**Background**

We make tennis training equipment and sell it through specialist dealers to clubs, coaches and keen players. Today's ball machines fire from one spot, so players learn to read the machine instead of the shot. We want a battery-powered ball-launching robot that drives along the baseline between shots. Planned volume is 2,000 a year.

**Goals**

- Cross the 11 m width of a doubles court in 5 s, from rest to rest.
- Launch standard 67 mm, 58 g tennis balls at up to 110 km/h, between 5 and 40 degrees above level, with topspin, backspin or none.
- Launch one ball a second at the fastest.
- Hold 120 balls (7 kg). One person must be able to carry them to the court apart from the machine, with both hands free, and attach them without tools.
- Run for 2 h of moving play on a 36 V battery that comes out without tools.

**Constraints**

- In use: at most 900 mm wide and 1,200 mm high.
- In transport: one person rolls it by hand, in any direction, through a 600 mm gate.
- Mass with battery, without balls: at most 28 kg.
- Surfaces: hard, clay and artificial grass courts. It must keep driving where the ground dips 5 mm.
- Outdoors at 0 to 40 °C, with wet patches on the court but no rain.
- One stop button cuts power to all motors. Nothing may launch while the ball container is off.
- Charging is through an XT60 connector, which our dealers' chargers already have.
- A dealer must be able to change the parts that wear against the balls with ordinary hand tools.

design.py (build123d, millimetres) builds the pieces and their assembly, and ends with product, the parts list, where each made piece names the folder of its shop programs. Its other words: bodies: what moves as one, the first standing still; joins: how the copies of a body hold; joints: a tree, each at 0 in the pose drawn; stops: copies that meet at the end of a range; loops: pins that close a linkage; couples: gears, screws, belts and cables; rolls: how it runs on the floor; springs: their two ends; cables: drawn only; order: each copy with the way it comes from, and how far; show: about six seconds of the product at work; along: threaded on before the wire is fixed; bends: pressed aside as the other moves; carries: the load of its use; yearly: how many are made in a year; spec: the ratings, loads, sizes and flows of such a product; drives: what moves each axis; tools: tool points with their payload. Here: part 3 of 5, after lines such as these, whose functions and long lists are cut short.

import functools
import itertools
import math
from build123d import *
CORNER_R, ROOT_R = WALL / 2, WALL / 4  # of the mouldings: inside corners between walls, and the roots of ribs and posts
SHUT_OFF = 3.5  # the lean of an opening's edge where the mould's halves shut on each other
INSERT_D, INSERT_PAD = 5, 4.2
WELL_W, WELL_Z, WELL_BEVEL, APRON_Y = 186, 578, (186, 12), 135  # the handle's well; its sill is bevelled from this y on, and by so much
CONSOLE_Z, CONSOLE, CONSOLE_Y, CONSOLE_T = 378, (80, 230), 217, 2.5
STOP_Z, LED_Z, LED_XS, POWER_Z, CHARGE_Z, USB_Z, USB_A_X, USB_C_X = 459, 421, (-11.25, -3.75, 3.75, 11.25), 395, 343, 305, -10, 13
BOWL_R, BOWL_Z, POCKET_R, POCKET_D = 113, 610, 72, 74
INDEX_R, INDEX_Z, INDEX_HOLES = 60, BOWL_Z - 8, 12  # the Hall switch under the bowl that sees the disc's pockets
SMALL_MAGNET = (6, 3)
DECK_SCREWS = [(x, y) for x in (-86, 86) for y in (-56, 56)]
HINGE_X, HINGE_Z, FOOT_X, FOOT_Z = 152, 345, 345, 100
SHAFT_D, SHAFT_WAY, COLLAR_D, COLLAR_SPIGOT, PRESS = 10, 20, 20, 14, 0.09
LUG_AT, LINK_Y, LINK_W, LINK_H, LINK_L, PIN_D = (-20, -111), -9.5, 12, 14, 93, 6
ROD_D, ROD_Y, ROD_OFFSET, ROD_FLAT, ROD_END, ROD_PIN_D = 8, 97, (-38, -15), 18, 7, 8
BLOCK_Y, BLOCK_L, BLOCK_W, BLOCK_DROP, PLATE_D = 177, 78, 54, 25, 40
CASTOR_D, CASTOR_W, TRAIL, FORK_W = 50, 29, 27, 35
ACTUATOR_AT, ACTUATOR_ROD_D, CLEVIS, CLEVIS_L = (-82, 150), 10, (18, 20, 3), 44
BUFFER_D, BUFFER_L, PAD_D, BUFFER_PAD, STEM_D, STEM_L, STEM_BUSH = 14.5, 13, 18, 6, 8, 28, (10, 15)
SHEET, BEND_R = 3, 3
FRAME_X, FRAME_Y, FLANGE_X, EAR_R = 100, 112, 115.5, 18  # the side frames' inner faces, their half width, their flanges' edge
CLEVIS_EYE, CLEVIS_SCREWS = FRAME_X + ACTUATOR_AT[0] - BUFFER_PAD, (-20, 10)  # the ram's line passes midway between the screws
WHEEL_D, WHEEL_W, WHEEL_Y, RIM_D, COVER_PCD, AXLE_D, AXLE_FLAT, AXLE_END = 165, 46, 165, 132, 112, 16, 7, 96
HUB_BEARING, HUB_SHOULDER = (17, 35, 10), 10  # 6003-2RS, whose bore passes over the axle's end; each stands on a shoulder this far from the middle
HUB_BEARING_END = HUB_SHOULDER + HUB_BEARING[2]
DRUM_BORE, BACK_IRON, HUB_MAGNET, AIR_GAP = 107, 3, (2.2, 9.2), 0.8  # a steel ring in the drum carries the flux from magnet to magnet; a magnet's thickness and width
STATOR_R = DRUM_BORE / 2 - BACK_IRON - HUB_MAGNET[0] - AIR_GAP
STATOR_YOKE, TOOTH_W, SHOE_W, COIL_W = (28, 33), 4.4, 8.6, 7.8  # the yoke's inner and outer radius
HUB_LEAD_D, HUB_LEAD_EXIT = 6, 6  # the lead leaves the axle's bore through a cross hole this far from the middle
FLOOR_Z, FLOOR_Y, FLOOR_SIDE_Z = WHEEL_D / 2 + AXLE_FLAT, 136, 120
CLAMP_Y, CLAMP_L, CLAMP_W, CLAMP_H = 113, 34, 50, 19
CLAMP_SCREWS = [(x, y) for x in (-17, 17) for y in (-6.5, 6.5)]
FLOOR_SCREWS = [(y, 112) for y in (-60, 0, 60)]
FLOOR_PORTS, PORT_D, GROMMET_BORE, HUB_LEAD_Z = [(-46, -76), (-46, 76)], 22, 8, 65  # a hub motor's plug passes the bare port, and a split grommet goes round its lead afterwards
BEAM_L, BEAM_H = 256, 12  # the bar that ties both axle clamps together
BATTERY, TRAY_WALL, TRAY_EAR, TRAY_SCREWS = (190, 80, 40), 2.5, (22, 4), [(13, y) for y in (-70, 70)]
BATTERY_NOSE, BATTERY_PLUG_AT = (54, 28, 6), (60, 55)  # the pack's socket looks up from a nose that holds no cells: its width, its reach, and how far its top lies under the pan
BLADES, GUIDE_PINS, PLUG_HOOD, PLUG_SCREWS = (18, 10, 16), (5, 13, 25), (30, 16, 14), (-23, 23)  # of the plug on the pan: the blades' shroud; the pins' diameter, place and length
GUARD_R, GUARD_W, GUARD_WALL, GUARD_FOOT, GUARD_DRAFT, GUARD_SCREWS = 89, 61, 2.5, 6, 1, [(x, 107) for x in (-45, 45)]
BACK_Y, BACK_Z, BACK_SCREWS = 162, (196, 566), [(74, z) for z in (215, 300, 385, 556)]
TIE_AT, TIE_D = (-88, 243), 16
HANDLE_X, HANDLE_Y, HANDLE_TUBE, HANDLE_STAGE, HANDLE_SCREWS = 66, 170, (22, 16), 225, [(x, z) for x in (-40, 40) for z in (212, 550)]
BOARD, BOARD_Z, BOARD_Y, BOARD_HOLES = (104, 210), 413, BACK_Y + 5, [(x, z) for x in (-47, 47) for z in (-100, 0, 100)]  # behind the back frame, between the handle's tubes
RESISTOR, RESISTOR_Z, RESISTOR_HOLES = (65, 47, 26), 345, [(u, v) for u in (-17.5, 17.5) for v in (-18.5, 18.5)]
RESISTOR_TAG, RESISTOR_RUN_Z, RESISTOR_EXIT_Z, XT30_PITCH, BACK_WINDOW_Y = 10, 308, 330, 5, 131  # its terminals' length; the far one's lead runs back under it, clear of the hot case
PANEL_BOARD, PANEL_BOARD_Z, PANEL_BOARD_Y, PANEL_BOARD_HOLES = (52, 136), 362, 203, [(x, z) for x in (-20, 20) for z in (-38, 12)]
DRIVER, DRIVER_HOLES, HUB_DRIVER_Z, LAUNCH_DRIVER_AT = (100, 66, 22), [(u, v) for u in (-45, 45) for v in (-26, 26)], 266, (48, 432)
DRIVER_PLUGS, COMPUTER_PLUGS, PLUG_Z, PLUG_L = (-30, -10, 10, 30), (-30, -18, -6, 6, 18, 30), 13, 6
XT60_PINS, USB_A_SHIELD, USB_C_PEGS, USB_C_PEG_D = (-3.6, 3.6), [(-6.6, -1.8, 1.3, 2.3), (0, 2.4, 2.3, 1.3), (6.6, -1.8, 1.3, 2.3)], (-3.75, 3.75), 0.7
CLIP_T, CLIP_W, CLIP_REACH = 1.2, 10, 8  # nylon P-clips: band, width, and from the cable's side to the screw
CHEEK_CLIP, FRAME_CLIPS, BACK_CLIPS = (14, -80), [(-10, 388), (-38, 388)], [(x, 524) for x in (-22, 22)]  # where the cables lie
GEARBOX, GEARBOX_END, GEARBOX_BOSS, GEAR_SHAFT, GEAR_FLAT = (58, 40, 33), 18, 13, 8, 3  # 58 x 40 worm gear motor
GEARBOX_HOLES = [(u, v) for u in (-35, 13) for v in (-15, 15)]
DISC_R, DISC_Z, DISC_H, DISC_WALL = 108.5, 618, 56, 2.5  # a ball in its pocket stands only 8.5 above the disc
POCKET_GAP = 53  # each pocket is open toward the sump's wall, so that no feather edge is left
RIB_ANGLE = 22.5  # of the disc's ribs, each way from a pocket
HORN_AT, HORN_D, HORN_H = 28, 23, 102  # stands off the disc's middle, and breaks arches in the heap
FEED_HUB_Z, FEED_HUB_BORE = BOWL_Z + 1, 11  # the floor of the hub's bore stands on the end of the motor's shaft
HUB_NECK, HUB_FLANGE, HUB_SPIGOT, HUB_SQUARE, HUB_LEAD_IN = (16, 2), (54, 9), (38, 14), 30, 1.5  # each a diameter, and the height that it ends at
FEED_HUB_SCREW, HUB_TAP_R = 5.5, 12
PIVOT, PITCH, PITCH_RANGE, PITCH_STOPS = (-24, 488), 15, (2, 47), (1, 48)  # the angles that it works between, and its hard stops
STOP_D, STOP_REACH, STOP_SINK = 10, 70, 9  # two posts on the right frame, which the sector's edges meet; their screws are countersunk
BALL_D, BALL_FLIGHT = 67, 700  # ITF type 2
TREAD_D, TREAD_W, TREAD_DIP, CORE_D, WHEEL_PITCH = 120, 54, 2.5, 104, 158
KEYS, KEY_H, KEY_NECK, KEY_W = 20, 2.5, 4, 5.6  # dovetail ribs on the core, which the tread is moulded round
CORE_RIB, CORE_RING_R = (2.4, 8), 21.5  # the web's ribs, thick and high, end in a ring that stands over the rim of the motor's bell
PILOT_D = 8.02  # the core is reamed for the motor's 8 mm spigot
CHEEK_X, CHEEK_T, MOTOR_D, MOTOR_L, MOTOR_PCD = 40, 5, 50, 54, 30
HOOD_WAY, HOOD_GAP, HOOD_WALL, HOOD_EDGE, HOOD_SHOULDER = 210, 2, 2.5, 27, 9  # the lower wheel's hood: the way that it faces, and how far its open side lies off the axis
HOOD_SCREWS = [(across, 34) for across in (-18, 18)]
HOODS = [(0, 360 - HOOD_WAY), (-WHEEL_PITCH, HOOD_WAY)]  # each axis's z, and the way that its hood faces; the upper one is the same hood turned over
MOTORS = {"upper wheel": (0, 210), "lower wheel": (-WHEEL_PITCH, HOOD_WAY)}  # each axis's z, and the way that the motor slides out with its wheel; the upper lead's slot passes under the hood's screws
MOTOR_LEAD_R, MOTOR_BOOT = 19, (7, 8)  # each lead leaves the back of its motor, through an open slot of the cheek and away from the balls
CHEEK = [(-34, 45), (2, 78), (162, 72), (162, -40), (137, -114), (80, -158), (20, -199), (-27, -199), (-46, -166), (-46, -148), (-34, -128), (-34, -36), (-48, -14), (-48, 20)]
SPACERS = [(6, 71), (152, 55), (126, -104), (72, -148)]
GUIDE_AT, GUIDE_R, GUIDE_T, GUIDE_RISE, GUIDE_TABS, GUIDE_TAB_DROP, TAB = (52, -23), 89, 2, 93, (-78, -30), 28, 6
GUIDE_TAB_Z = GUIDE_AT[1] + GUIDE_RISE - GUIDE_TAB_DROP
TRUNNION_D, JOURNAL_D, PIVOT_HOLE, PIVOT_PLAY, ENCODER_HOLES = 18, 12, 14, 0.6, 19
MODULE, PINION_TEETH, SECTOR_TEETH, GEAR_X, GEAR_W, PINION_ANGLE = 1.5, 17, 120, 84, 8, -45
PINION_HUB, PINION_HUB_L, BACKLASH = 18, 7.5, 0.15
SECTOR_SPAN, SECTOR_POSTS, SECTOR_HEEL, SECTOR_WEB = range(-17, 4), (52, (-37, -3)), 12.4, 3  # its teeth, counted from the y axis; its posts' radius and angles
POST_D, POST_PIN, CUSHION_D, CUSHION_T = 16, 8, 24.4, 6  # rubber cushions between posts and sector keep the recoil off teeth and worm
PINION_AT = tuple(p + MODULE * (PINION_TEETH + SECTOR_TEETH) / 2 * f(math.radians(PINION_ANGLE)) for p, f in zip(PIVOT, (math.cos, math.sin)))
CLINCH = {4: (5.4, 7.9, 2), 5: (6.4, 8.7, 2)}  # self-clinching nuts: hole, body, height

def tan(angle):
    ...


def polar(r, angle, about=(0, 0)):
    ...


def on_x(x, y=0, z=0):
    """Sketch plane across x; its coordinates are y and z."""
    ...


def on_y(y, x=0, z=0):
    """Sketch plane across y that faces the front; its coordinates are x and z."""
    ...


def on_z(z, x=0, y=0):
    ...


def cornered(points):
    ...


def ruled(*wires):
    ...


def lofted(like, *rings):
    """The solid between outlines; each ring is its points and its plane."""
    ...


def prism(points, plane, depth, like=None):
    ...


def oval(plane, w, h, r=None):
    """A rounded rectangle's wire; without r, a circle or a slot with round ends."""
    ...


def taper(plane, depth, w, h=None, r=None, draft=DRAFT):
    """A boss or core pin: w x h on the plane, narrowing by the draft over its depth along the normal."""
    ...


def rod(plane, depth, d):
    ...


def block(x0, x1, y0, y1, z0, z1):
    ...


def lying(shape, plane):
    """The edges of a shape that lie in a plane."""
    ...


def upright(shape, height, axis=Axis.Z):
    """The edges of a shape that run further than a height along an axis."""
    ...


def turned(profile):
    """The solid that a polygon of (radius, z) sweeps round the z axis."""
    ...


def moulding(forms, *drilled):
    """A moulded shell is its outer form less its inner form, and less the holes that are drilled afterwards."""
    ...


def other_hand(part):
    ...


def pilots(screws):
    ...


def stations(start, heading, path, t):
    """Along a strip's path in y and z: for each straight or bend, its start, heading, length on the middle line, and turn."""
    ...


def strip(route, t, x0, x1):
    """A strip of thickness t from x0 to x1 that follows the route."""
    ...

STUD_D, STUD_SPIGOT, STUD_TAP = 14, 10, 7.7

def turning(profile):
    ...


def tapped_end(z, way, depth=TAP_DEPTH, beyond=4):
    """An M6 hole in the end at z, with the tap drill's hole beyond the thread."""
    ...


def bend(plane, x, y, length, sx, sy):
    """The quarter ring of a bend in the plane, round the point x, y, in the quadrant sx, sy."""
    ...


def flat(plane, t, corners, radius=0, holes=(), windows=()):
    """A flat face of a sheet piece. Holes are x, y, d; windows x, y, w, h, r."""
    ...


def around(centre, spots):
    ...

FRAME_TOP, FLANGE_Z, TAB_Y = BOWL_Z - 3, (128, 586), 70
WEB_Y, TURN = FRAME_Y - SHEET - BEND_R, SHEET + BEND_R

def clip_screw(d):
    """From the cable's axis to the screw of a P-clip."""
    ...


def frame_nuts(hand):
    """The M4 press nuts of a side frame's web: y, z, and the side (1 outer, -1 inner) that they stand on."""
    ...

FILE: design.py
def side_frame(hand):
    """A channel with the hinge ears; the right one (1) carries the pitch motor and the computer."""
    holes = [*[(y, z, CLINCH[4][0]) for y, z, _ in frame_nuts(hand)], *[(y, z, 5.5) for y, z in FLOOR_SCREWS + BACK_SCREWS], (*TIE_AT, 6.6), (*PIVOT, PIVOT_HOLE)]
    holes += [(-hand * LINK_Y, ACTUATOR_AT[1] + z, STEM_BUSH[0]) for z in CLEVIS_SCREWS]
    if hand > 0:
        holes += [(*PINION_AT, GEARBOX_BOSS + 0.3), *[(y, z, 4.5) for y, z in around(PINION_AT, GEARBOX_HOLES) + pitch_stops()]]
    windows = [(-12, 349, 140, 46, 8), (hand * LINK_Y, 217, 26, 50, 8), (-12, 288, 140, 46, 12), (-68, 540, 44, 60, 12), (-74, 436, 32, 70, 12), (-60, 192, 48, 56, 12)]
    top = FRAME_TOP - TURN
    web = [(-WEB_Y, FLOOR_Z + 7), (WEB_Y, FLOOR_Z + 7), (WEB_Y, FLANGE_Z[1]), (TAB_Y + 4, top - 4), (TAB_Y, top - 4), (TAB_Y, top), (-TAB_Y, top), (-TAB_Y, top - 4), (-TAB_Y - 4, top - 4), (-WEB_Y, FLANGE_Z[1])]
    web[:2] = [(-WEB_Y, FLANGE_Z[0]), (4 - WEB_Y, FLANGE_Z[0]), (4 - WEB_Y, FLOOR_Z + 7), (WEB_Y - 4, FLOOR_Z + 7), (WEB_Y - 4, FLANGE_Z[0]), (WEB_Y, FLANGE_Z[0])]
    with BuildPart() as frame:
        add(flat(on_x(FRAME_X), SHEET, web, 0, holes, windows))
        for way in (-1, 1):
            add(bend(on_z(FLANGE_Z[0]), FRAME_X + TURN, way * WEB_Y, FLANGE_Z[1] - FLANGE_Z[0], -1, way))
            with BuildSketch(on_y(way * FRAME_Y + (SHEET if way < 0 else 0))) as flange:
                Polygon((FRAME_X + TURN, FLANGE_Z[0]), (FLANGE_X, FLANGE_Z[0]), (FLANGE_X, HINGE_Z - 29), polar(EAR_R, -73, (HINGE_X, HINGE_Z)), polar(EAR_R, 73, (HINGE_X, HINGE_Z)), (FLANGE_X, HINGE_Z + 29), (FLANGE_X, FLANGE_Z[1]), (FRAME_X + TURN, FLANGE_Z[1]), align=None)
                with Locations((HINGE_X, HINGE_Z)):
                    Circle(EAR_R)
                    Circle(COLLAR_SPIGOT / 2, mode=Mode.SUBTRACT)
                if way > 0:
                    with Locations((HINGE_X + ROD_OFFSET[0], HINGE_Z + ROD_OFFSET[1])):
                        Circle(STUD_SPIGOT / 2, mode=Mode.SUBTRACT)
            extrude(amount=SHEET, dir=(0, -1, 0))
        add(bend(on_y(TAB_Y), FRAME_X - BEND_R, top, 2 * TAB_Y, 1, 1))
        tab = [(76, -TAB_Y), (FRAME_X - BEND_R, -TAB_Y), (FRAME_X - BEND_R, TAB_Y), (76, TAB_Y)]
        add(flat(on_z(FRAME_TOP - SHEET), SHEET, tab, 0, [(x, y, CLINCH[4][0]) for x, y in DECK_SCREWS if x > 0]))
        if hand > 0:
            add([taper(on_x(FRAME_X + SHEET, y, z), -2.5, STOP_SINK, draft=45) for y, z in pitch_stops()], mode=Mode.SUBTRACT)
    return frame.part


def make_right_frame():
    return side_frame(1)


def make_left_frame():
    return other_hand(side_frame(-1))


FLOOR_LIP_Z, FLOOR_SIDE_Y, FLOOR_LIP_X = 116, 100, 80
BEAM_HOLES = [*[(x, way * CLAMP_Y + y, 6) for way in (-1, 1) for x, y in CLAMP_SCREWS], *[(x, y, 5) for x, y in TRAY_SCREWS]]


def plug_screws():
    return around(BATTERY_PLUG_AT, [(x, 0) for x in PLUG_SCREWS])


def make_floor_pan():
    x, y, z = FRAME_X - TURN, FLOOR_Y - TURN, FLOOR_Z + TURN
    quarter = [(x, FLOOR_SIDE_Y), (x - 4, FLOOR_SIDE_Y), (x - 4, y - 4), (FLOOR_LIP_X, y - 4), (FLOOR_LIP_X, y)]
    half = [*quarter, *[(-a, b) for a, b in quarter[::-1]]]
    holes = [*[(a, b, 1.1 * d) for a, b, d in BEAM_HOLES], *[(a, b, PORT_D) for a, b in FLOOR_PORTS], *[(a, b, CLINCH[4][0]) for a, b in plug_screws()]]
    with BuildPart() as pan:
        add(flat(on_z(FLOOR_Z), SHEET, [*half, *[(-a, -b) for a, b in half]], 0, holes, [(*BATTERY_PLUG_AT, 2 * GUIDE_PINS[1] + GUIDE_PINS[0] + 2, BLADES[1] + 1, 3)]))
        for way in (-1, 1):
            add(bend(on_y(FLOOR_SIDE_Y), way * x, z, 2 * FLOOR_SIDE_Y, way, -1))
            add(flat(on_x(way * (FRAME_X - SHEET / 2) - SHEET / 2), SHEET, [(-FLOOR_SIDE_Y, z), (FLOOR_SIDE_Y, z), (FLOOR_SIDE_Y, FLOOR_SIDE_Z), (-FLOOR_SIDE_Y, FLOOR_SIDE_Z)], 0, [(a, b, CLINCH[5][0]) for a, b in FLOOR_SCREWS]))
            add(bend(on_x(-FLOOR_LIP_X), way * y, z, 2 * FLOOR_LIP_X, way, -1))
            lip = [(-FLOOR_LIP_X, z), (FLOOR_LIP_X, z), (FLOOR_LIP_X, FLOOR_LIP_Z), (-FLOOR_LIP_X, FLOOR_LIP_Z)]
            add(flat(on_y(way * (FLOOR_Y - SHEET / 2) + SHEET / 2), SHEET, lip, 0, [(a, b, CLINCH[4][0]) for a, b in GUARD_SCREWS]))
    return pan.part


def guard_skin(d):
    """Half a drum about the wheel's axis, d outside the guard's inner face; y = 0 is the foot of its inner wall."""
    lean = (GUARD_R + 20) * tan(GUARD_DRAFT)
    with BuildPart() as skin:
        add(rod(on_y(GUARD_W + 10), GUARD_W + 20, 2 * (GUARD_R + d)))
        add(prism(cornered([(-d, 0), (GUARD_W + d, 0), (GUARD_W + d - lean, GUARD_R + 20), (lean - d, GUARD_R + 20)]), on_x(-150), 300), mode=Mode.INTERSECT)
        fillet([e for e in skin.edges() if e.center().Z > 10], 3 + d)
    return skin.part


@functools.cache
def wheel_guard_forms():
    """A hood that keeps the tyre's spray out of the body; its inner wall has open slots for two screws."""
    with BuildPart() as inner:
        add([guard_skin(0), block(-200, 200, -100, 200, -60, GUARD_FOOT)])
        add(taper(on_z(0), FLOOR_Z + TURN + 2 - WHEEL_D / 2, 2 * FLOOR_LIP_X + 5.5, 16, 1, SHUT_OFF))
        with Locations(*[(x, 0, 0) for x, _ in GUARD_SCREWS]):
            add(taper(Plane.XY, GUARD_SCREWS[0][1] + 2.3 - WHEEL_D / 2, 7.7, 12, 1, SHUT_OFF))
    return guard_skin(GUARD_WALL), inner.part


def make_wheel_guard():
    return moulding(wheel_guard_forms())


def tray_skin(d):
    """The room of the pack and of its nose, d outside the tray's inner face; z = 0 is the floor pan's underside."""
    (length, wide, high), (nose_w, nose_l, _) = BATTERY, BATTERY_NOSE
    floor, bay = -high - d, wide / 2 + nose_l + 0.3
    with BuildPart() as skin:
        add(taper(on_z(floor), 5 - floor, length + 0.6 + 2 * d, wide + 0.6 + 2 * d, 6 + d, -1))
        add(taper(on_z(floor, BATTERY_PLUG_AT[0], bay / 2), 5 - floor, nose_w + 0.6 + 2 * d, bay + 2 * d, 3 + d, -1))
        fillet(upright(skin, high).filter_by(lambda edge: edge in skin.edges(Select.NEW)), CORNER_R + TRAY_WALL - d)
        fillet(lying(skin, on_z(floor)), CORNER_R + d)
    return skin.part


@functools.cache
def battery_tray_forms():
    """A skid under the pack, which also covers its socket."""
    (ear_w, ear_t), (x, y) = TRAY_EAR, TRAY_SCREWS[1]
    with BuildPart() as outer:
        add([tray_skin(TRAY_WALL), taper(on_z(-ear_t, x), ear_t + 5, ear_w, 2 * y + ear_w, draft=-1)])
        add([taper(on_z(-ear_t, x + side * (ear_w / 2 - 1), way * (BATTERY[1] / 2 + 8)), -10, 2.4, 18, 0.8, 2) for side in (-1, 1) for way in (-1, 1)])  # ribs under the ears
        add([*[rod(on_z(1, a, b), -ear_t - 2, 5.5) for a, b in TRAY_SCREWS], rod(on_z(1 - BATTERY[2], *BATTERY_PLUG_AT), -5, 4)], mode=Mode.SUBTRACT)  # and a drain
    with BuildPart() as inner:
        add([tray_skin(0), block(-200, 200, -200, 200, 0, 60)])
    return outer.part, inner.part


def make_battery_tray():
    return moulding(battery_tray_forms())


def make_axle_beam():
    with BuildPart() as beam:
        add(block(-CLAMP_W / 2, CLAMP_W / 2, -BEAM_L / 2, BEAM_L / 2, 0, BEAM_H))
        add([rod(on_z(0, x, y), BEAM_H, d) for x, y, d in BEAM_HOLES], mode=Mode.SUBTRACT)
    return beam.part


BACK_NUTS = [*[(x, z, 5, -1) for x, z in HANDLE_SCREWS], *[(u, HUB_DRIVER_Z + v, 4, -1) for u, v in DRIVER_HOLES], *[(x, z + clip_screw(6), 4, -1) for x, z in BACK_CLIPS],
             *[(u, RESISTOR_Z + v, 4, 1) for u, v in RESISTOR_HOLES]]  # x, z, size, and the side (1 rear, -1 front) that they stand on


def make_back_frame():
    """A closed wall between the launcher and the control board; the cables pass through its sides."""
    x, y, (z0, z1), front = FRAME_X - TURN, BACK_Y - TURN, BACK_Z, BACK_SCREWS[0][0] - 10
    holes = [*[(a, b, CLINCH[d][0]) for a, b, d, _ in BACK_NUTS], *[(a, BOARD_Z + b, 4.2) for a, b in BOARD_HOLES]]
    with BuildPart() as back:
        add(flat(on_y(BACK_Y), SHEET, [(-x, z0), (x, z0), (x, z1), (-x, z1)], 0, holes))
        for way in (-1, 1):
            add(bend(on_z(z0), way * x, y, z1 - z0, way, 1))
            side = [(y, z0), (y, z1), (front, z1), (front, z1 - 18), (118, z1 - 18), (118, 396), (front, 396), (front, z0)]
            add(flat(on_x(way * (FRAME_X - SHEET / 2) - SHEET / 2), SHEET, side, 0, [(a, b, CLINCH[5][0]) for a, b in BACK_SCREWS], [(BACK_WINDOW_Y, z, 30, 64, 10) for z in (256, 345)]))
    return back.part


def clamp_section():
    """About the axle: x across, z up."""
    top, r = AXLE_FLAT - 1, AXLE_D / 2
    return [(-CLAMP_W / 2, top), (-CLAMP_W / 2, top - CLAMP_H), (CLAMP_W / 2, top - CLAMP_H), (CLAMP_W / 2, top), (r, top), (r, 0), (0, -r), (-r, 0), (-r, top)]


def make_axle_clamp():
    points = clamp_section()
    with BuildPart() as clamp:
        with BuildSketch(on_y(CLAMP_L / 2)):
            with BuildLine():
                Polyline(*points[7:], *points[:6])
                ThreePointArc(*points[5:8])
            make_face()
        extrude(amount=CLAMP_L, dir=(0, -1, 0))
        add([rod(on_z(-20, x, y), 40, 6.6) for x, y in CLAMP_SCREWS], mode=Mode.SUBTRACT)
    return clamp.part


# ---- Launcher and feeder
def motor_holes(z, turn=0):
    return [polar(MOTOR_PCD / 2, a + turn, (0, z)) for a in (45, 135, 225, 315)]


def motor_lead(name):
    z, way = MOTORS[name]
    return polar(MOTOR_LEAD_R, way, (0, z))


def hood_screws(z, way):
    return [polar(across, way - 90, polar(along, way, (0, z))) for across, along in HOOD_SCREWS]


def sector_posts():
    return [polar(SECTOR_POSTS[0], a) for a in SECTOR_POSTS[1]]


def cheek(holes):
    """Flat in its own x and y, which are the launcher's y and z."""
    middle = GUIDE_R + GUIDE_T / 2
    tabs = [(GUIDE_AT[0] + middle, GUIDE_TAB_Z), *[polar(middle, a, GUIDE_AT) for a in GUIDE_TABS]]
    windows = [(96, 22, 40, 70, 12)]
    return flat(Plane.XY, CHEEK_T, CHEEK, 9, [*[(y, z, 6.6) for y, z in [(0, 0), *tabs]], *[(y, z, 5.5) for y, z in SPACERS], *[(y, z, 4.5) for hood in HOODS for y, z in hood_screws(*hood)], *holes], windows)


CHEEK_CLIP_SCREW = CHEEK_CLIP[0] + clip_screw(5), CHEEK_CLIP[1]


def make_left_cheek(tapped=True):
    wide, long = MOTOR_BOOT[0] + 0.5, 40
    with BuildPart() as left:
        add(cheek([(y, z, 4.5) for motor in MOTORS.values() for y, z in motor_holes(*motor)] + [(*CHEEK_CLIP_SCREW, 4)] * tapped))
        with BuildSketch():
            with Locations(*[Location(polar(MOTOR_LEAD_R + long / 2, way, (0, z)), way) for z, way in MOTORS.values()]):
                SlotCenterToCenter(long, wide)
        extrude(amount=CHEEK_T, mode=Mode.SUBTRACT)
    return left.part


def make_right_cheek():
    return cheek([(y, z, 6.6) for y, z in sector_posts()])


def hood_skin(d):
    """A drum that follows the tread's hollow, d outside the hood's inner face; x is the wheel's axis."""
    r, flat_x, shoulder_x, lean = TREAD_D / 2 + HOOD_GAP + d, TREAD_W / 2 - 2, TREAD_W / 2 + 2 + 0.4 * d, 60 * tan(1)
    side = CHEEK_X - 0.1 - HOOD_WALL + d
    with BuildPart() as skin:
        with BuildSketch():
            with BuildLine():
                right = [(flat_x, r), (shoulder_x, r), (shoulder_x + 2 * HOOD_SHOULDER, r - 2 * HOOD_SHOULDER), (shoulder_x + 2 * HOOD_SHOULDER, 0)]
                Polyline(*right, *[(-x, y) for x, y in right[::-1]])
                ThreePointArc((-flat_x, r), (0, r - TREAD_DIP), (flat_x, r))
            make_face()
        revolve(axis=Axis.X)
        add(prism(cornered([(-side - lean / 6, HOOD_EDGE - 10), (side + lean / 6, HOOD_EDGE - 10), (side - lean, HOOD_EDGE + 60), (lean - side, HOOD_EDGE + 60)]), on_y(80), 160), mode=Mode.INTERSECT)
    return skin.part


@functools.cache
def wheel_hood_forms():
    """It covers all of the lower tread that a lob swings toward the mouth; turned over, it covers the upper one down to 8 above the ball. Its edges stand 2 off the tread and 64 degrees to it, and draw no finger in."""
    with BuildPart() as pad:
        add([taper(on_z(HOOD_EDGE + 1, s * CHEEK_X, across), 40, 2 * INSERT_PAD + 0.4, 11, 1, -1) for across, _ in HOOD_SCREWS for s in (-1, 1)])
    with BuildPart() as inner:
        add(hood_skin(0))
        add(pad.part, mode=Mode.SUBTRACT)
        fillet(upright(inner, 15).filter_by(lambda edge: abs(edge.center().Y) < 30 and abs(edge.center().X) > CHEEK_X - INSERT_PAD + 0.2), ROOT_R)
        add(block(-100, 100, -100, 100, -50, HOOD_EDGE))
    return hood_skin(HOOD_WALL), inner.part


def make_wheel_hood():
    return moulding(wheel_hood_forms(), *pilots([(CHEEK_X, *at) for at in HOOD_SCREWS]))


def guide_route():
    return stations((GUIDE_AT[0] + GUIDE_R + GUIDE_T / 2, GUIDE_AT[1] + GUIDE_RISE), -90, [GUIDE_RISE, (GUIDE_R, -90)], GUIDE_T)


def make_ball_guide():
    """A rolled strip that turns the falling ball into the gap; its tabs stand in holes of the cheeks."""
    middle, half = GUIDE_R + GUIDE_T / 2, CHEEK_X - 0.1
    span = math.degrees(TAB / middle)
    with BuildPart() as guide:
        add(strip(guide_route(), GUIDE_T, -half, half))
        tabs = [stations((GUIDE_AT[0] + middle, GUIDE_TAB_Z + TAB / 2), -90, [TAB], GUIDE_T), *[stations(polar(middle, a + span / 2, GUIDE_AT), a + span / 2 - 90, [(GUIDE_R, -span)], GUIDE_T) for a in GUIDE_TABS]]
        add([strip(tab, GUIDE_T, -CHEEK_X - CHEEK_T, CHEEK_X + CHEEK_T) for tab in tabs])
    return guide.part


TRUNNION_L = FRAME_X - CHEEK_X - CHEEK_T - 1 - PIVOT_PLAY
TRUNNION = [(0, 0), (TRUNNION_D / 2 - 0.5, 0), (TRUNNION_D / 2, 0.5), (TRUNNION_D / 2, TRUNNION_L - 0.5), (TRUNNION_D / 2 - 0.5, TRUNNION_L), (JOURNAL_D / 2 - 0.03, TRUNNION_L),
            (JOURNAL_D / 2 - 0.03, TRUNNION_L + 6), (JOURNAL_D / 2 - 0.8, TRUNNION_L + 6.8), (3.05, TRUNNION_L + 6.8), (3.05, TRUNNION_L + 3.8), (0, TRUNNION_L + 3.8)]


def make_trunnion():
    with BuildPart() as pin:
        add(turning(TRUNNION))
        add(tapped_end(0, 1), mode=Mode.SUBTRACT)
    return pin.part


POST_L = GEAR_X - CHEEK_X - CHEEK_T
POST_TIP = POST_L + CUSHION_T - 0.6
POST = [(0, 0), (POST_D / 2 - 0.5, 0), (POST_D / 2, 0.5), (POST_D / 2, POST_L - 0.2), (POST_D / 2 - 0.2, POST_L), (POST_PIN / 2 - 0.02, POST_L), (POST_PIN / 2 - 0.02, POST_TIP - 0.5), (POST_PIN / 2 - 0.5, POST_TIP), (0, POST_TIP)]


def make_sector_post():
    with BuildPart() as post:
        add(turning(POST))
        add(tapped_end(0, 1), mode=Mode.SUBTRACT)
    return post.part


def make_cushion():
    return ring(POST_PIN, CUSHION_D, 0, CUSHION_T)


WEB_AT = MOTOR_L - CHEEK_X  # where a launch wheel's web lies on its motor's bell


@functools.cache
def wheel_core_blank():
    r, half = CORE_D / 2 - KEY_H, TREAD_W / 2
    flank = lambda less: [(r - 1.5, KEY_NECK / 2 - less), (r + 0.5, KEY_NECK / 2 - less), (r + 1.3, KEY_W / 2 - less), (r + KEY_H - less, KEY_W / 2 - less)]
    key = lambda less: cornered([*[(x, -y) for x, y in flank(less)], *flank(less)[::-1]])
    foot, high = WEB_AT + 2, CORE_RIB[1] + 1
    root, tip = CORE_RIB[0] / 2, CORE_RIB[0] / 2 - high * tan(1)
    with BuildPart() as core:
        add(turning([(3.8, WEB_AT), (r - 3, WEB_AT), (r - 2.6, -half), (r - 0.6, -half), (r, WEB_AT), (r - 0.2, half), (r - 2.7, half), (r - 3, WEB_AT + 3), (3.8, WEB_AT + 3)]))
        fillet(core.edges().filter_by(GeomType.CIRCLE).filter_by(lambda edge: abs(edge.radius - (r - 3)) < 0.01), CORNER_R)
        add(turning([(CORE_RING_R - root, foot), (CORE_RING_R + root, foot), (CORE_RING_R + tip, foot + high), (CORE_RING_R - tip, foot + high)]))
        fillet(core.edges(Select.NEW), ROOT_R)
        with PolarLocations(0, 8, 22.5):
            add(taper(on_z(foot, 35), high, 27, CORE_RIB[0], 0.8))
        fillet(core.edges(Select.NEW).filter_by_position(Axis.Z, WEB_AT, WEB_AT + 10), ROOT_R)
        with PolarLocations(0, KEYS):
            add(lofted(key(0), (key(0.7), on_z(-half)), (key(0), on_z(WEB_AT)), (key(0.25), on_z(half))))
        add([rod(on_z(0, x, y), 30, 4.5) for x, y in motor_holes(0)], mode=Mode.SUBTRACT)
    return core.part


@functools.cache
def make_wheel_core():
    with BuildPart() as core:
        add(wheel_core_blank())
        add(rod(Plane.XY, TREAD_W, PILOT_D), mode=Mode.SUBTRACT)
    return core.part


@functools.cache
def tread_envelope():
    """Hollowed to centre the ball."""
    r, half = TREAD_D / 2, TREAD_W / 2
    with BuildPart() as wheel:
        with BuildSketch(Plane.XZ):
            with BuildLine():
                Polyline((r, half - 2), (r - 1.5, half), (0, half), (0, -half), (r - 1.5, -half), (r, 2 - half))
                ThreePointArc((r, 2 - half), (r - TREAD_DIP, 0), (r, half - 2))
            make_face()
            with Locations(*[(r - TREAD_DIP * (1 - (z / (half - 2)) ** 2) + 0.4, z) for z in range(-18, 19, 6)]):
                Circle(1.2, mode=Mode.SUBTRACT)
        revolve(axis=Axis.Z)
    return wheel.part


@functools.cache
def make_tread():
    """Vulcanised onto the primed core and round its dovetails. Each wheel is then balanced on its motor."""
    with BuildPart() as tread:
        add(tread_envelope())
        add([wheel_core_blank(), rod(on_z(-TREAD_W), 2 * TREAD_W, CORE_D - 2 * KEY_H - 3)], mode=Mode.SUBTRACT)
    return tread.part


def tooth_edges(teeth, numbers, closed):
    """Involute teeth, 20 degrees, thinned by the backlash; tooth 0 stands on the x axis."""
    pitch = MODULE * teeth / 2
    base, root, tip = pitch * math.cos(math.radians(20)), pitch - 1.25 * MODULE, pitch + MODULE
    involute = lambda r: math.degrees(math.tan(a := math.acos(min(base / r, 1))) - a)
    half = lambda r: 90 / teeth - math.degrees(BACKLASH / 2 / pitch) + involute(pitch) - involute(r)
    low, edges = max(base, root), []
    radii = [low + (tip - low) * k / 4 for k in range(5)]
    for n in numbers:
        at = 360 * n / teeth
        edges += [Edge.make_spline([Vector(*polar(r, at + way * half(r))) for r in radii]) for way in (-1, 1)]
        edges += [Edge.make_line(polar(root, at + way * half(low)), polar(low, at + way * half(low))) for way in (-1, 1) if low > root]
        edges.append(Edge.make_line(polar(tip, at - half(tip)), polar(tip, at + half(tip))))
        if closed or n != numbers[-1]:
            edges.append(Edge.make_line(polar(root, at + half(low)), polar(root, at + 360 / teeth - half(low))))
    return edges, [polar(root, 360 * numbers[k] / teeth + way * half(low)) for k, way in ((0, -1), (-1, 1))]


PINION_TIP = MODULE * (PINION_TEETH + 2)
PINION_SCREW_Z = PINION_HUB_L / 2


def make_pinion():
    """Its hub stands on z = 0; the set screw bears on the shaft's flat from +x."""
    with BuildPart() as pinion:
        add(Solid.extrude(Face(Wire(tooth_edges(PINION_TEETH, range(PINION_TEETH), True)[0])).moved(Location((0, 0, PINION_HUB_L))), (0, 0, GEAR_W)))
        add(turned([(0, 0), (PINION_HUB / 2 - 0.5, 0), (PINION_HUB / 2, 0.5), (PINION_HUB / 2, PINION_HUB_L), (0, PINION_HUB_L)]))
        add([rod(Plane.XY, PINION_HUB_L + GEAR_W, GEAR_SHAFT), rod(on_x(0, 0, PINION_SCREW_Z), PINION_HUB, 4)], mode=Mode.SUBTRACT)
    return pinion.part


SECTOR_ENDS = [360 * n / SECTOR_TEETH for n in (SECTOR_SPAN[0], SECTOR_SPAN[-1])]
HEEL = [polar(SECTOR_HEEL, a) for a in (SECTOR_ENDS[1] + 90, sum(SECTOR_ENDS) / 2 + 180, SECTOR_ENDS[0] - 90)]


@functools.cache
def pitch_stops():
    """The y and z of the two posts that the sector's upper and lower edge meet."""
    first, last = tooth_edges(SECTOR_TEETH, SECTOR_SPAN, False)[1]
    posts = []
    for heel, root, side, pitch in zip(HEEL[::2], (last, first), (90, -90), PITCH_STOPS):
        way = math.degrees(math.atan2(root[1] - heel[1], root[0] - heel[0]))
        centre = Vector(polar(STOP_D / 2, way + side, polar(STOP_REACH, way, heel))).rotate(Axis.Z, -pitch)
        posts.append((PIVOT[0] + centre.X, PIVOT[1] + centre.Y))
    return posts


@functools.cache
def sector_forms():
    edges, (first, last) = tooth_edges(SECTOR_TEETH, SECTOR_SPAN, False)
    (a0, a1), heel = SECTOR_ENDS, HEEL
    with BuildPart() as outer:
        outline = Wire([*edges, Edge.make_line(last, heel[0]), Edge.make_three_point_arc(*heel), Edge.make_line(heel[2], first)])
        add(Solid.extrude(Face(outline).moved(Location((0, 0, -1))), (0, 0, GEAR_W + 1)))
        with BuildSketch(on_z(SECTOR_WEB)):
            offset(Face(Wire([Edge.make_three_point_arc(first, polar(math.hypot(*first), (a0 + a1) / 2), last), Edge.make_line(last, heel[0]), Edge.make_three_point_arc(*heel), Edge.make_line(heel[2], first)])), -3.3)
            Circle(TRUNNION_D / 2 + 3.2, mode=Mode.SUBTRACT)
            with Locations(*sector_posts()):
                Circle(CUSHION_D / 2 + 2.3, mode=Mode.SUBTRACT)
        extrude(amount=GEAR_W, mode=Mode.SUBTRACT, dir=(0, 0, 1))
        add(taper(on_z(GEAR_W), FRAME_X - 1 - PIVOT_PLAY - GEAR_X - GEAR_W, TRUNNION_D + 6))  # the hub reaches to the pivot bush
        add(taper(on_z(-2), 20, TRUNNION_D + 0.2, draft=-0.5), mode=Mode.SUBTRACT)
    with BuildPart() as inner:
        add(block(-200, 200, -200, 200, -60, 0))
        add([taper(on_z(0, x, y), CUSHION_T, CUSHION_D - 0.3, draft=1) for x, y in sector_posts()])  # cups, which squeeze the cushions
    return outer.part, inner.part


def make_pitch_sector():
    return moulding(sector_forms())


def disc_skin(d):
    with BuildPart() as skin:
        add(taper(on_z(-4 - d), DISC_H + 4, 2 * (DISC_R - d), draft=0.5))
        add(taper(on_z(DISC_H - 1 - d, *polar(HORN_AT, 45)), HORN_H - 5, HORN_D - 2 * d, draft=1.5))
        add(taper(on_z(DISC_H + HORN_H - 6 - d, *polar(HORN_AT, 45)), 5, HORN_D - 2 * d - 2 * (HORN_H - 5) * tan(1.5), draft=40))
        with PolarLocations(POCKET_R, 4):
            add(turned([(0, -9), (POCKET_D / 2 - 1.2 + d, -9), (POCKET_D / 2 + d, DISC_H - 6 - 0.4 * d), (POCKET_D / 2 + 5 + d, DISC_H + 1 - 0.4 * d), (0, DISC_H + 1 - 0.4 * d)]), mode=Mode.SUBTRACT)
            add(taper(on_z(-8, POCKET_D / 2), DISC_H + 8.5 - 0.4 * d, 44, POCKET_GAP + 2 * d, 1, -0.7), mode=Mode.SUBTRACT)
    return skin.part


@functools.cache
def feed_disc_forms():
    """Four pockets round a flared square socket, whose rim and eight ribs stand on the hub's flange. The disc's rim runs 2.5 over a smooth floor.
    Off the robot it sinks until the sump's two pips lie between its ribs, with a web over the outlet, and so shuts the bag."""
    seat, (magnet_d, magnet_h) = FEED_HUB_Z + HUB_FLANGE[1] - DISC_Z, SMALL_MAGNET
    square = lambda af, z, r: oval(on_z(z), af, af, r).rotate(Axis.Z, 45)
    with BuildPart() as inner:
        add(disc_skin(DISC_WALL))
        add(block(-200, 200, -200, 200, -70, 0))
        add(ruled(square(HUB_SQUARE + 5.6, seat, 5), square(HUB_SQUARE + 6.6, DISC_H, 5.5)), mode=Mode.SUBTRACT)
        with PolarLocations(0, 8, RIB_ANGLE):
            add(taper(on_z(0, 30), DISC_H - 1, 23, 1.4, 0.6, -0.6), mode=Mode.SUBTRACT)
        add(taper(on_z(-1), seat + 1, HUB_FLANGE[0] + 4, draft=10))
        with PolarLocations(0, 4, 45):
            add(taper(on_z(0, INDEX_R), DISC_H, 9, draft=-0.5), mode=Mode.SUBTRACT)
            add([rod(on_z(-1, INDEX_R), magnet_h + 1, magnet_d - PRESS), taper(on_z(2, INDEX_R), DISC_H - DISC_WALL - 2, 5.2, draft=0.5)])  # seats of the index magnets
        add(ruled(square(HUB_SQUARE + 2.4, seat - 0.1, 3.4), square(HUB_SQUARE + 0.4, seat + 1.4, 2.4), square(HUB_SQUARE - 0.6, DISC_H - DISC_WALL, 2)))
    return disc_skin(0), inner.part


def hub_profile():
    (neck, z0), (flange, z1), (spigot, z2) = HUB_NECK, HUB_FLANGE, HUB_SPIGOT
    return [(neck / 2 - 0.5, 0), (neck / 2, 0.5), (neck / 2, z0), (flange / 2 - 0.5, z0), (flange / 2, z0 + 0.5), (flange / 2, z1 - 0.5), (flange / 2 - 0.5, z1),
            (spigot / 2, z1), (spigot / 2, z2 - HUB_LEAD_IN), (spigot / 2 - HUB_LEAD_IN, z2)]


def make_feed_hub():
    """A flange that carries the disc, and a square that fits it at each quarter turn; the set screw bears on the shaft's flat from +x."""
    bore = GEAR_SHAFT / 2
    with BuildPart() as hub:
        add(turning([*hub_profile(), (0, HUB_SPIGOT[1]), (0, FEED_HUB_BORE), (bore, FEED_HUB_BORE), (bore, 0.5), (bore + 0.5, 0)]))
        with PolarLocations(0, 4, 45):
            add(block(HUB_SQUARE / 2, 30, -20, 20, HUB_FLANGE[1], HUB_SPIGOT[1]), mode=Mode.SUBTRACT)
        add([rod(on_x(0, 0, FEED_HUB_SCREW), HUB_TAP_R, 4), rod(on_x(HUB_TAP_R, 0, FEED_HUB_SCREW), 20, 4.2)], mode=Mode.SUBTRACT)
    return hub.part


def make_feed_disc():
    return moulding(feed_disc_forms())


# ---- Boards
def make_control_board():
    return flat(Plane.XY, 1.6, [(x * BOARD[0] / 2, y * BOARD[1] / 2) for x, y in ((-1, -1), (1, -1), (1, 1), (-1, 1))], 3, [(x, y, 3.2) for x, y in BOARD_HOLES])


def make_panel_board(sockets=True):
    """With the holes for the XT60 socket's pins and the USB-C socket's pegs, and the slots for the USB-A socket's shield."""
    holes = [*[(x, y, 2.7) for x, y in PANEL_BOARD_HOLES], (0, POWER_Z - PANEL_BOARD_Z, 28), *[(x, CHARGE_Z - PANEL_BOARD_Z, 4.5) for x in XT60_PINS] * sockets]
    slots = [(x - USB_A_X, USB_Z - PANEL_BOARD_Z + y, w, h, 0.6) for x, y, w, h in USB_A_SHIELD] * sockets
    holes += [(x - USB_C_X, USB_Z - PANEL_BOARD_Z, USB_C_PEG_D) for x in USB_C_PEGS] * sockets
    return flat(Plane.XY, 1.6, [(x * PANEL_BOARD[0] / 2, y * PANEL_BOARD[1] / 2) for x, y in ((-1, -1), (1, -1), (1, 1), (-1, 1))], 12, holes, slots)


# ---- Standard parts
@functools.cache
def button_screw(d, length):
    head, high = {3: (5.7, 1.65), 4: (7.6, 2.2), 5: (9.5, 2.75), 6: (10.5, 3.3)}[d]
    with BuildPart() as screw:
        add(turned([(0, high), (0.22 * head, high), (0.45 * head, 0.4 * high), (head / 2, 0.15 * high), (head / 2, 0), (d / 2, 0), (d / 2, 0.5 - length), (d / 2 - 0.5, -length), (0, -length)]))
        with BuildSketch(on_z(high)):
            RegularPolygon(0.31 * d, 6, major_radius=False)
        extrude(amount=-0.6 * high, mode=Mode.SUBTRACT)
    return screw.part

@functools.cache
def cap_screw(d, length):
    head = d + 4
    with BuildPart() as screw:
        add(turned([(0, d), (0.45 * head, d), (head / 2, 0.9 * d), (head / 2, 0), (d / 2, 0), (d / 2, 0.5 - length), (d / 2 - 0.5, -length), (0, -length)]))
        with BuildSketch(on_z(d)):
            RegularPolygon((d - 1) / 2, 6, major_radius=False)
        extrude(amount=-0.55 * d, mode=Mode.SUBTRACT)
    return screw.part


def countersunk_screw(d, length):
    with BuildPart() as screw:
        add(turned([(0, 0), (1.12 * d, 0), (d / 2, -0.62 * d), (d / 2, 0.4 - length), (d / 2 - 0.4, -length), (0, -length)]))
        with BuildSketch():
            RegularPolygon(0.31 * d, 6, major_radius=False)
        extrude(amount=-0.44 * d, mode=Mode.SUBTRACT)
    return screw.part


@functools.cache
def tapping_screw(d, length):
    head, high = 1.9 * d, 0.83 * d
    with BuildPart() as screw:
        add(turned([(0, high), (0.33 * head, high), (head / 2, 0.58 * high), (head / 2, 0), (d / 2, 0), (d / 2, 0.8 * d - length), (0.1 * d, -length), (0, -length)]))
        with Locations(Pos(0, 0, high), Pos(0, 0, high) * Rot(0, 0, 90)):
            Box(d, 0.2 * d, high, mode=Mode.SUBTRACT)
    return screw.part


def set_screw(d, length):
    with BuildPart() as screw:
        add(turned([(0, 0), (d / 2, 0), (d / 2, 0.5 - length), (d / 2 - 0.45, -length), (0, -length)]))
        with BuildSketch():
            RegularPolygon(d / 4, 6, major_radius=False)
        extrude(amount=-0.39 * length, mode=Mode.SUBTRACT)
    return screw.part


def ring(bore, d, z0, z1):
    return turning([(bore / 2, z0), (d / 2, z0), (d / 2, z1), (bore / 2, z1)])


def press_nut(d):
    hole, body, high = CLINCH[d]
    return turning([(d / 2, -0.9), (hole / 2, -0.9), (hole / 2, 0), (body / 2, 0), (body / 2, high), (d / 2, high)])


def hex_standoff(d, length, male=False):
    with BuildPart() as post:
        with BuildSketch():
            RegularPolygon({4: 3.5, 5: 4}[d], 6, major_radius=False)
        extrude(amount=length)
        add(rod(on_z(length), -12, d), mode=Mode.SUBTRACT)
        add(rod(Plane.XY, -6 if male else 12, d), mode=Mode.ADD if male else Mode.SUBTRACT)
    return post.part


def p_clip(d):
    """Drawn closed: its lower leg lies on z = 0, the cable runs along y, and the screw is at +x."""
    with BuildPart() as clip:
        with BuildSketch(on_y(CLIP_W / 2)):
            with Locations((0, d / 2 + CLIP_T)):
                Circle(d / 2 + CLIP_T)
            Rectangle(clip_screw(d) + CLIP_W / 2, 2 * CLIP_T, align=(Align.MIN, Align.MIN))
            with Locations((0, d / 2 + CLIP_T)):
                Circle(d / 2, mode=Mode.SUBTRACT)
        extrude(amount=CLIP_W, dir=(0, -1, 0))
        add(rod(on_z(0, clip_screw(d)), 2 * CLIP_T, 4.4), mode=Mode.SUBTRACT)
    return clip.part


def make_e_clip():
    with BuildPart() as clip:
        add(ring(5, 11, 0, 0.7))
        add(block(0, 6, -2.1, 2.1, 0, 1), mode=Mode.SUBTRACT)
    return clip.part


def grooved_pin(grip):
    return turning([(0, 1.5), (4, 1.5), (4, 0), (3, 0), (3, -grip), (2.5, -grip), (2.5, -grip - 0.8), (3, -grip - 0.8), (3, -grip - 1.7), (2.6, -grip - 2), (0, -grip - 2)])


def spring_pin(d, length):
    with BuildPart() as pin:
        add(turning([(0.3 * d, 0), (0.4 * d, 0), (d / 2, 0.7), (d / 2, length - 0.7), (0.4 * d, length), (0.3 * d, length)]))
        add(block(0, d, -0.06 * d, 0.06 * d, 0, length), mode=Mode.SUBTRACT)
    return pin.part


def make_small_magnet():
    return ring(0, SMALL_MAGNET[0], 0, SMALL_MAGNET[1])


def make_thumb_screw():
    return turning([(0, 12), (9, 12), (10, 11), (10, 7), (5, 6), (5, 0), (2.5, 0), (2.5, -16), (0, -16)])


def flanged_bush(shaft, d, flange):
    return turning([(shaft / 2 + 0.02, 1), (flange / 2, 1), (flange / 2, 0), (d / 2, 0), (d / 2, -SHEET), (shaft / 2 + 0.02, -SHEET)])


def make_grommet():
    bore, hole = GROMMET_BORE / 2, PORT_D / 2
    with BuildPart() as grommet:
        add(turning([(bore, 2), (hole + 2, 2), (hole + 3, 1), (hole + 3, 0), (hole, 0), (hole, -SHEET), (hole + 1, -SHEET), (hole + 1, -SHEET - 0.5), (hole - 0.5, -SHEET - 2.5), (bore, -SHEET - 2.5)]))
        add(block(0, PORT_D, -0.15, 0.15, -9, 9), mode=Mode.SUBTRACT)
    return grommet.part


def make_led():
    with BuildPart() as led:
        add(turning([(0, 0), (1.9, 0), (1.9, 1), (1.5, 1), (1.5, 3.7), (1, 4.8), (0, 5.2)]))
        add(block(-1.5, 1.5, -0.25, 0.25, PANEL_BOARD_Y - CONSOLE_Y + 1, 0))
    return led.part


# ---- Bought units. A hub motor's z runs outward along its axle from the tyre's middle.
def make_hub_stator():
    """Axle, spider and 27 teeth, laminated from insulated electrical steel."""
    end, seat, (inner, outer) = AXLE_END - WHEEL_Y, HUB_BEARING[0] / 2, STATOR_YOKE
    with BuildPart() as stator:
        side = [(seat, HUB_BEARING_END), (seat, HUB_SHOULDER), (12, HUB_SHOULDER), (12, 2), (inner, 2), (inner, 12), (outer, 12)]
        add(turned([(4, end), (AXLE_D / 2, end), (AXLE_D / 2, -HUB_BEARING_END), *[(r, -z) for r, z in side], *side[::-1], (0, HUB_BEARING_END), (0, -HUB_LEAD_EXIT), (4, -HUB_LEAD_EXIT)]))
        add([block(AXLE_FLAT, 12, -9, 9, end, -27), rod(on_y(0, 0, -HUB_LEAD_EXIT), 13, HUB_LEAD_D)], mode=Mode.SUBTRACT)
        with BuildSketch(on_z(-12)):
            with PolarLocations(STATOR_R - 8.5, 27):
                Rectangle(14, TOOTH_W)
            with PolarLocations(STATOR_R - 1, 27):
                Rectangle(2, SHOE_W)
        extrude(amount=24)
    return stator.part


def make_hub_winding():
    with BuildPart() as winding:
        with PolarLocations(STATOR_R - 8, 27):
            Box(11, COIL_W, 31)
        add(ring(2 * STATOR_YOKE[1] - 2, 2 * STATOR_YOKE[1] + 3, 12, 15.5))
        with PolarLocations(STATOR_R - 8, 27):
            Box(16, TOOTH_W, 24, mode=Mode.SUBTRACT)
    return winding.part


def make_hub_magnets():
    with BuildPart() as magnets:
        add(ring(DRUM_BORE - 2 * BACK_IRON, DRUM_BORE, -12, 12))
        with PolarLocations(STATOR_R + AIR_GAP, 30):
            Box(HUB_MAGNET[0] + 0.4, HUB_MAGNET[1], 24, align=(Align.MIN, Align.CENTER, Align.CENTER))
    return magnets.part


def bearing_boss():
    """The section of drum and cover round a bearing, from inside out; a relief clears its inner ring."""
    r = HUB_BEARING[1] / 2
    return [(r - 2.5, HUB_BEARING_END + 0.5), (r - 2.5, HUB_BEARING_END), (r, HUB_BEARING_END), (r, HUB_SHOULDER), (r + 3, HUB_SHOULDER), (r + 3, 18)]


def make_hub_drum():
    with BuildPart() as drum:
        add(turning([(8.6, -22), (RIM_D / 2, -22), (RIM_D / 2, 19), (DRUM_BORE / 2, 19), (DRUM_BORE / 2, -18), *[(r, -z) for r, z in bearing_boss()[::-1]], (8.6, -HUB_BEARING_END - 0.5)]))
        add([rod(on_z(19, x, y), -9, 4) for x, y in cover_holes()], mode=Mode.SUBTRACT)
    return drum.part


def cover_holes():
    return [polar(COVER_PCD / 2 + 2, 72 * k) for k in range(5)]


def make_hub_cover():
    with BuildPart() as cover:
        add(turning([(0, HUB_BEARING_END + 0.5), *bearing_boss(), (48, 18), (48, 19), (RIM_D / 2, 19), (RIM_D / 2, 22), (49, 22), (47, 20), (45, 20), (43, 23), (0, 23)]))
        add([rod(on_z(18, x, y), 6, 4.5) for x, y in cover_holes()], mode=Mode.SUBTRACT)
    return cover.part


def make_hub_tyre():
    r, half = WHEEL_D / 2, WHEEL_W / 2
    with BuildPart() as tyre:
        with BuildSketch(Plane.XZ) as section:
            Polygon((RIM_D / 2, -half), (r, -half), (r, half), (RIM_D / 2, half), align=None)
            fillet(section.vertices().group_by(Axis.X)[-1], 13)
        revolve(axis=Axis.Z)
    return tyre.part


def make_launch_stator():
    """5055 outrunner: base, bearing tube and wound stator; z = 0 is its mounting face."""
    with BuildPart() as stator:
        add(turning([(6, 0), (MOTOR_D / 2, 0), (MOTOR_D / 2, 8), (10, 8), (10, 12), (20.5, 12), (20.5, 46), (10, 46), (10, 49), (4.05, 49), (4.05, 4), (6, 4)]))
        add(rod(on_z(0, MOTOR_LEAD_R), -MOTOR_BOOT[1], MOTOR_BOOT[0]))  # the lead's rubber boot
        add([rod(on_z(0, x, y), 7, 4) for x, y in motor_holes(0)], mode=Mode.SUBTRACT)
    return stator.part


def make_launch_rotor():
    with BuildPart() as bell:
        add(turning([(0, 4.5), (4, 4.5), (4, 49.2), (21, 49.2), (21, 9), (MOTOR_D / 2, 9), (MOTOR_D / 2, MOTOR_L - 2), (MOTOR_D / 2 - 2, MOTOR_L), (4, MOTOR_L), (4, MOTOR_L + 5), (0, MOTOR_L + 5)]))
        add([rod(on_z(MOTOR_L, x, y), -5, 4) for x, y in motor_holes(0)], mode=Mode.SUBTRACT)
    return bell.part


def make_gear_motor():
    """Worm gearbox, motor and encoder; z = 0 is the mounting face."""
    length, wide, high = GEARBOX
    with BuildPart() as motor:
        add(taper(on_z(0, GEARBOX_END - length / 2), -high, length, wide, 3, 0))
        add([rod(Plane.XY, 1, GEARBOX_BOSS), rod(on_x(GEARBOX_END - length, 0, -high / 2), -52, 31.5), rod(on_x(GEARBOX_END - length - 52, 0, -high / 2), -10, 26)])
        add([rod(on_z(2), -2 - high, GEAR_SHAFT + 0.1), *[rod(on_z(0, u, v), -6, 4) for u, v in GEARBOX_HOLES]], mode=Mode.SUBTRACT)
    return motor.part


def make_gear_shaft():
    """8 mm h8, with its flat toward +x."""
    with BuildPart() as shaft:
        add(rod(on_z(15), -15 - GEARBOX[2], GEAR_SHAFT - 0.03))
        add(block(GEAR_FLAT, 9, -5, 5, 3, 15), mode=Mode.SUBTRACT)
    return shaft.part


def make_actuator_case():
    """Along x from its rear eye; the motor lies beside the tube."""
    with BuildPart() as case:
        add([rod(on_y(5.8), 11.6, 14), block(0, 18, -5.8, 5.8, -6, 6), taper(on_x(17, -15), 22, 48, 29, 8, 0), rod(on_x(39), 85, 18), rod(on_x(39, -24), 56, 28)])
        add([rod(on_y(7), 14, PIN_D + 0.1), rod(on_x(24), 101, ACTUATOR_ROD_D + 0.2)], mode=Mode.SUBTRACT)
    return case.part


def make_actuator_rod():
    """Along -x from the hole at its end."""
    with BuildPart() as ram:
        add(rod(on_x(7.5), -124, ACTUATOR_ROD_D))
        add(rod(on_z(-6), 12, 4), mode=Mode.SUBTRACT)
    return ram.part


def make_castor_stem():
    return turning([(0, 20), (4.2, 20), (5, 19.2), (5, 0), (13, 0), (13, -3), (15, -4), (15, -8), (12, -10), (5, -10), (5, -13.2), (10, -13.2), (10, -15), (0, -15)])


CASTOR_DROP = FOOT_Z - BLOCK_DROP - CASTOR_D / 2


def make_castor_fork():
    with BuildPart() as fork:
        with BuildSketch(on_y(FORK_W / 2)) as side:
            Polygon((-21, -10.1), (TRAIL + 7, -10.1), (TRAIL + 7, -CASTOR_DROP - 7), (TRAIL - 4, -CASTOR_DROP - 7), (-21, -22), align=None)
            fillet(side.vertices().group_by(Axis.Y)[0], 6)
        extrude(amount=FORK_W, dir=(0, -1, 0))
        add(taper(on_z(0, 24), -70, 90, FORK_W, 15, 0), mode=Mode.INTERSECT)
        add([taper(on_z(-13.1, 28), -60, 92, FORK_W - 5, 12.5, 0), rod(Plane.XY, -14, 10.2)], mode=Mode.SUBTRACT)
        add([rod(on_y(FORK_W / 2, TRAIL, -CASTOR_DROP), FORK_W, 6), *[rod(on_y(way * FORK_W / 2, TRAIL, -CASTOR_DROP), -way * 1.5, 9) for way in (-1, 1)]])
    return fork.part


def make_castor_hub():
    half = CASTOR_W / 2
    return turning([(3.1, -half), (10, -half), (11, 2 - half), (14, 2 - half), (15, -half), (18, -half), (18, half), (15, half), (14, half - 2), (11, half - 2), (10, half), (3.1, half)])


def make_castor_tyre():
    r, half = CASTOR_D / 2, CASTOR_W / 2
    with BuildPart() as tyre:
        with BuildSketch(Plane.XZ) as section:
            Polygon((18, -half), (r, -half), (r, -1), (19, -1), (19, 1), (r, 1), (r, half), (18, half), align=None)
            fillet(section.vertices().group_by(Axis.X)[-1], 4)
        revolve(axis=Axis.Z)
    return tyre.part


def make_handle_sleeves():
    w, d = HANDLE_TUBE
    with BuildPart() as sleeves:
        add([taper(on_z(204, s * HANDLE_X, HANDLE_Y), WELL_Z + 1 - 204, w, d, 5, 0) for s in (-1, 1)])
        add([block(-HANDLE_X, HANDLE_X, BACK_Y, BACK_Y + 5, z - 8, z + 8) for z in (212, 550)])
        add([taper(on_z(224, s * HANDLE_X, HANDLE_Y), 400, w - 2.6, d - 2.6, 3.7, 0) for s in (-1, 1)], mode=Mode.SUBTRACT)
        add([rod(on_y(BACK_Y + 6, x, z), 7, 5.5) for x, z in HANDLE_SCREWS], mode=Mode.SUBTRACT)
    return sleeves.part


def make_handle_stage():
    """The two middle tubes, and the brace between their mouths."""
    w, d = HANDLE_TUBE
    with BuildPart() as stage:
        add([taper(on_z(226, s * HANDLE_X, HANDLE_Y), WELL_Z + 3 - 226, w - 3, d - 3, 3.5, 0) for s in (-1, 1)])
        add(block(-HANDLE_X, HANDLE_X, HANDLE_Y - 3, HANDLE_Y + 3, WELL_Z + 1, WELL_Z + 3))
        add([taper(on_z(228, s * HANDLE_X, HANDLE_Y), 400, w - 5.6, d - 5.6, 2.2, 0) for s in (-1, 1)], mode=Mode.SUBTRACT)
    return stage.part


def make_handle_grip():
    (w, d), foot, top = HANDLE_TUBE, WELL_Z + 3, 640
    with BuildPart() as grip:
        with BuildSketch(on_y(HANDLE_Y + 12)):
            with BuildLine():
                Polyline((77, top - 9), (77, foot), (56, foot), (53, top - 22), (-53, top - 22), (-56, foot), (-77, foot), (-77, top - 9))
                ThreePointArc((-77, top - 9), (0, top), (77, top - 9))
            make_face()
        extrude(amount=24, dir=(0, -1, 0))
        fillet([e for e in grip.edges() if e.center().Z > foot + 1], 3)
        add(taper(on_z(top - 4, 0, HANDLE_Y), 5, 44, 12, 5, 0))  # its release button
        add([taper(on_z(230, s * HANDLE_X, HANDLE_Y), foot - 230, w - 6, d - 6, 2, 0) for s in (-1, 1)])
    return grip.part


def make_tennis_ball():
    with BuildPart() as ball:
        Sphere(BALL_D / 2)
    return ball.part


def plug_contacts(play):
    """The blades' shroud and the two pointed guide pins, which hang under z = 0."""
    (wide, long, deep), (d, x, length) = BLADES, GUIDE_PINS
    pin = turned([(0, 0), ((d + play) / 2, 0), ((d + play) / 2, 4 - length - play), (0.5 + play / 2, -length - play), (0, -length - play)])
    return [taper(Plane.XY, -deep - play, wide + play, long + play, 2, 0), *[pin.moved(Location((way * x, 0, 0))) for way in (-1, 1)]]


def make_battery():
    (length, wide, high), (nose_w, nose_l, drop), (x, y) = BATTERY, BATTERY_NOSE, BATTERY_PLUG_AT
    with BuildPart() as pack:
        add([taper(Plane.XY, -high, length, wide, 8, 0), taper(on_z(-drop, x, wide / 2), drop - high, nose_w, 2 * nose_l, 5, 0)])
        fillet(lying(pack, on_z(-high)), CORNER_R)
        add([contact.moved(Location((x, y, 0))) for contact in plug_contacts(0.2)], mode=Mode.SUBTRACT)
        add([taper(on_z(-drop, x + way * GUIDE_PINS[1], y), -1, GUIDE_PINS[0] + 2, draft=45) for way in (-1, 1)], mode=Mode.SUBTRACT)
    return pack.part


def make_battery_plug():
    """Its flange lies on the floor pan, whose underside is z = 0; its lead leaves the hood backward."""
    (wide, long, high), top = PLUG_HOOD, SHEET + 3
    with BuildPart() as plug:
        add([taper(on_z(SHEET), 3, 2 * PLUG_SCREWS[1] + 10, long + 2, 4, 0), taper(on_z(top), high, wide, long, 3, 0), taper(Plane.XY, SHEET, 2 * GUIDE_PINS[1] + GUIDE_PINS[0] + 1, BLADES[1], 3, 0), *plug_contacts(0)])
        add([rod(on_z(SHEET, x), 3, 4.5) for x in PLUG_SCREWS], mode=Mode.SUBTRACT)
    return plug.part


def make_brake_resistor():
    """In a finned aluminium case along x, with a terminal at each end."""
    length, wide, high = RESISTOR
    with BuildPart() as resistor:
        add([block(-length / 2, length / 2, -wide / 2, wide / 2, 0, 3), block(-length / 2, length / 2, -13, 13, 0, high), rod(on_x(-length / 2 - RESISTOR_TAG, 0, high / 2), length + 2 * RESISTOR_TAG, 4)])
        with Locations((0, 0, high)):
            with GridLocations(0, 5, 1, 4):
                Box(length, 2, 6, mode=Mode.SUBTRACT)
        add([rod(on_z(0, u, v), 3, 4.4) for u, v in RESISTOR_HOLES], mode=Mode.SUBTRACT)
    return resistor.part


def finned_unit(size, holes, plugs, fan=0):
    """A unit on a base plate with four holes, under a finned cover, with a row of keyed sockets on one side."""
    length, wide, high = size
    with BuildPart() as unit:
        add([taper(Plane.XY, 2, length, wide, 3, 0), taper(on_z(2), high - 2, length - 20, wide, 2, 0)])
        with Locations((0, 0, high)):
            with GridLocations(0, 6, 1, int(wide / 6) - 1):
                Box(length, 3.5, 14, mode=Mode.SUBTRACT)
        with Locations(*[(u, wide / 2, PLUG_Z) for u in plugs]):
            add(taper(on_y(0), -PLUG_L, plugs[1] - plugs[0] - 3, 9, 1, 0))
            add(block(-1, 1, 0, PLUG_L, 4, 5.5))
        if fan:
            add(taper(on_z(high - 10), 10, fan, fan, 4, 0))
            add(ring(16, fan - 3, high - 8, high), mode=Mode.SUBTRACT)
        add([rod(on_z(0, u, v), 2, 4.5) for u, v in holes], mode=Mode.SUBTRACT)
    return unit.part


def eared_module(size, reach, hole, lens=None):
    """A small module on a plate with two screw holes, reach from its middle."""
    with BuildPart() as module:
        add([taper(Plane.XY, -1.6, 2 * reach + hole + 4, size[1], 2, 0), taper(Plane.XY, size[2], size[0], size[1], 2, 0)])
        if lens:
            add(rod(Plane.XY, lens[1], lens[0]))
        add([rod(on_z(0, way * reach), -2, hole) for way in (-1, 1)], mode=Mode.SUBTRACT)
    return module.part
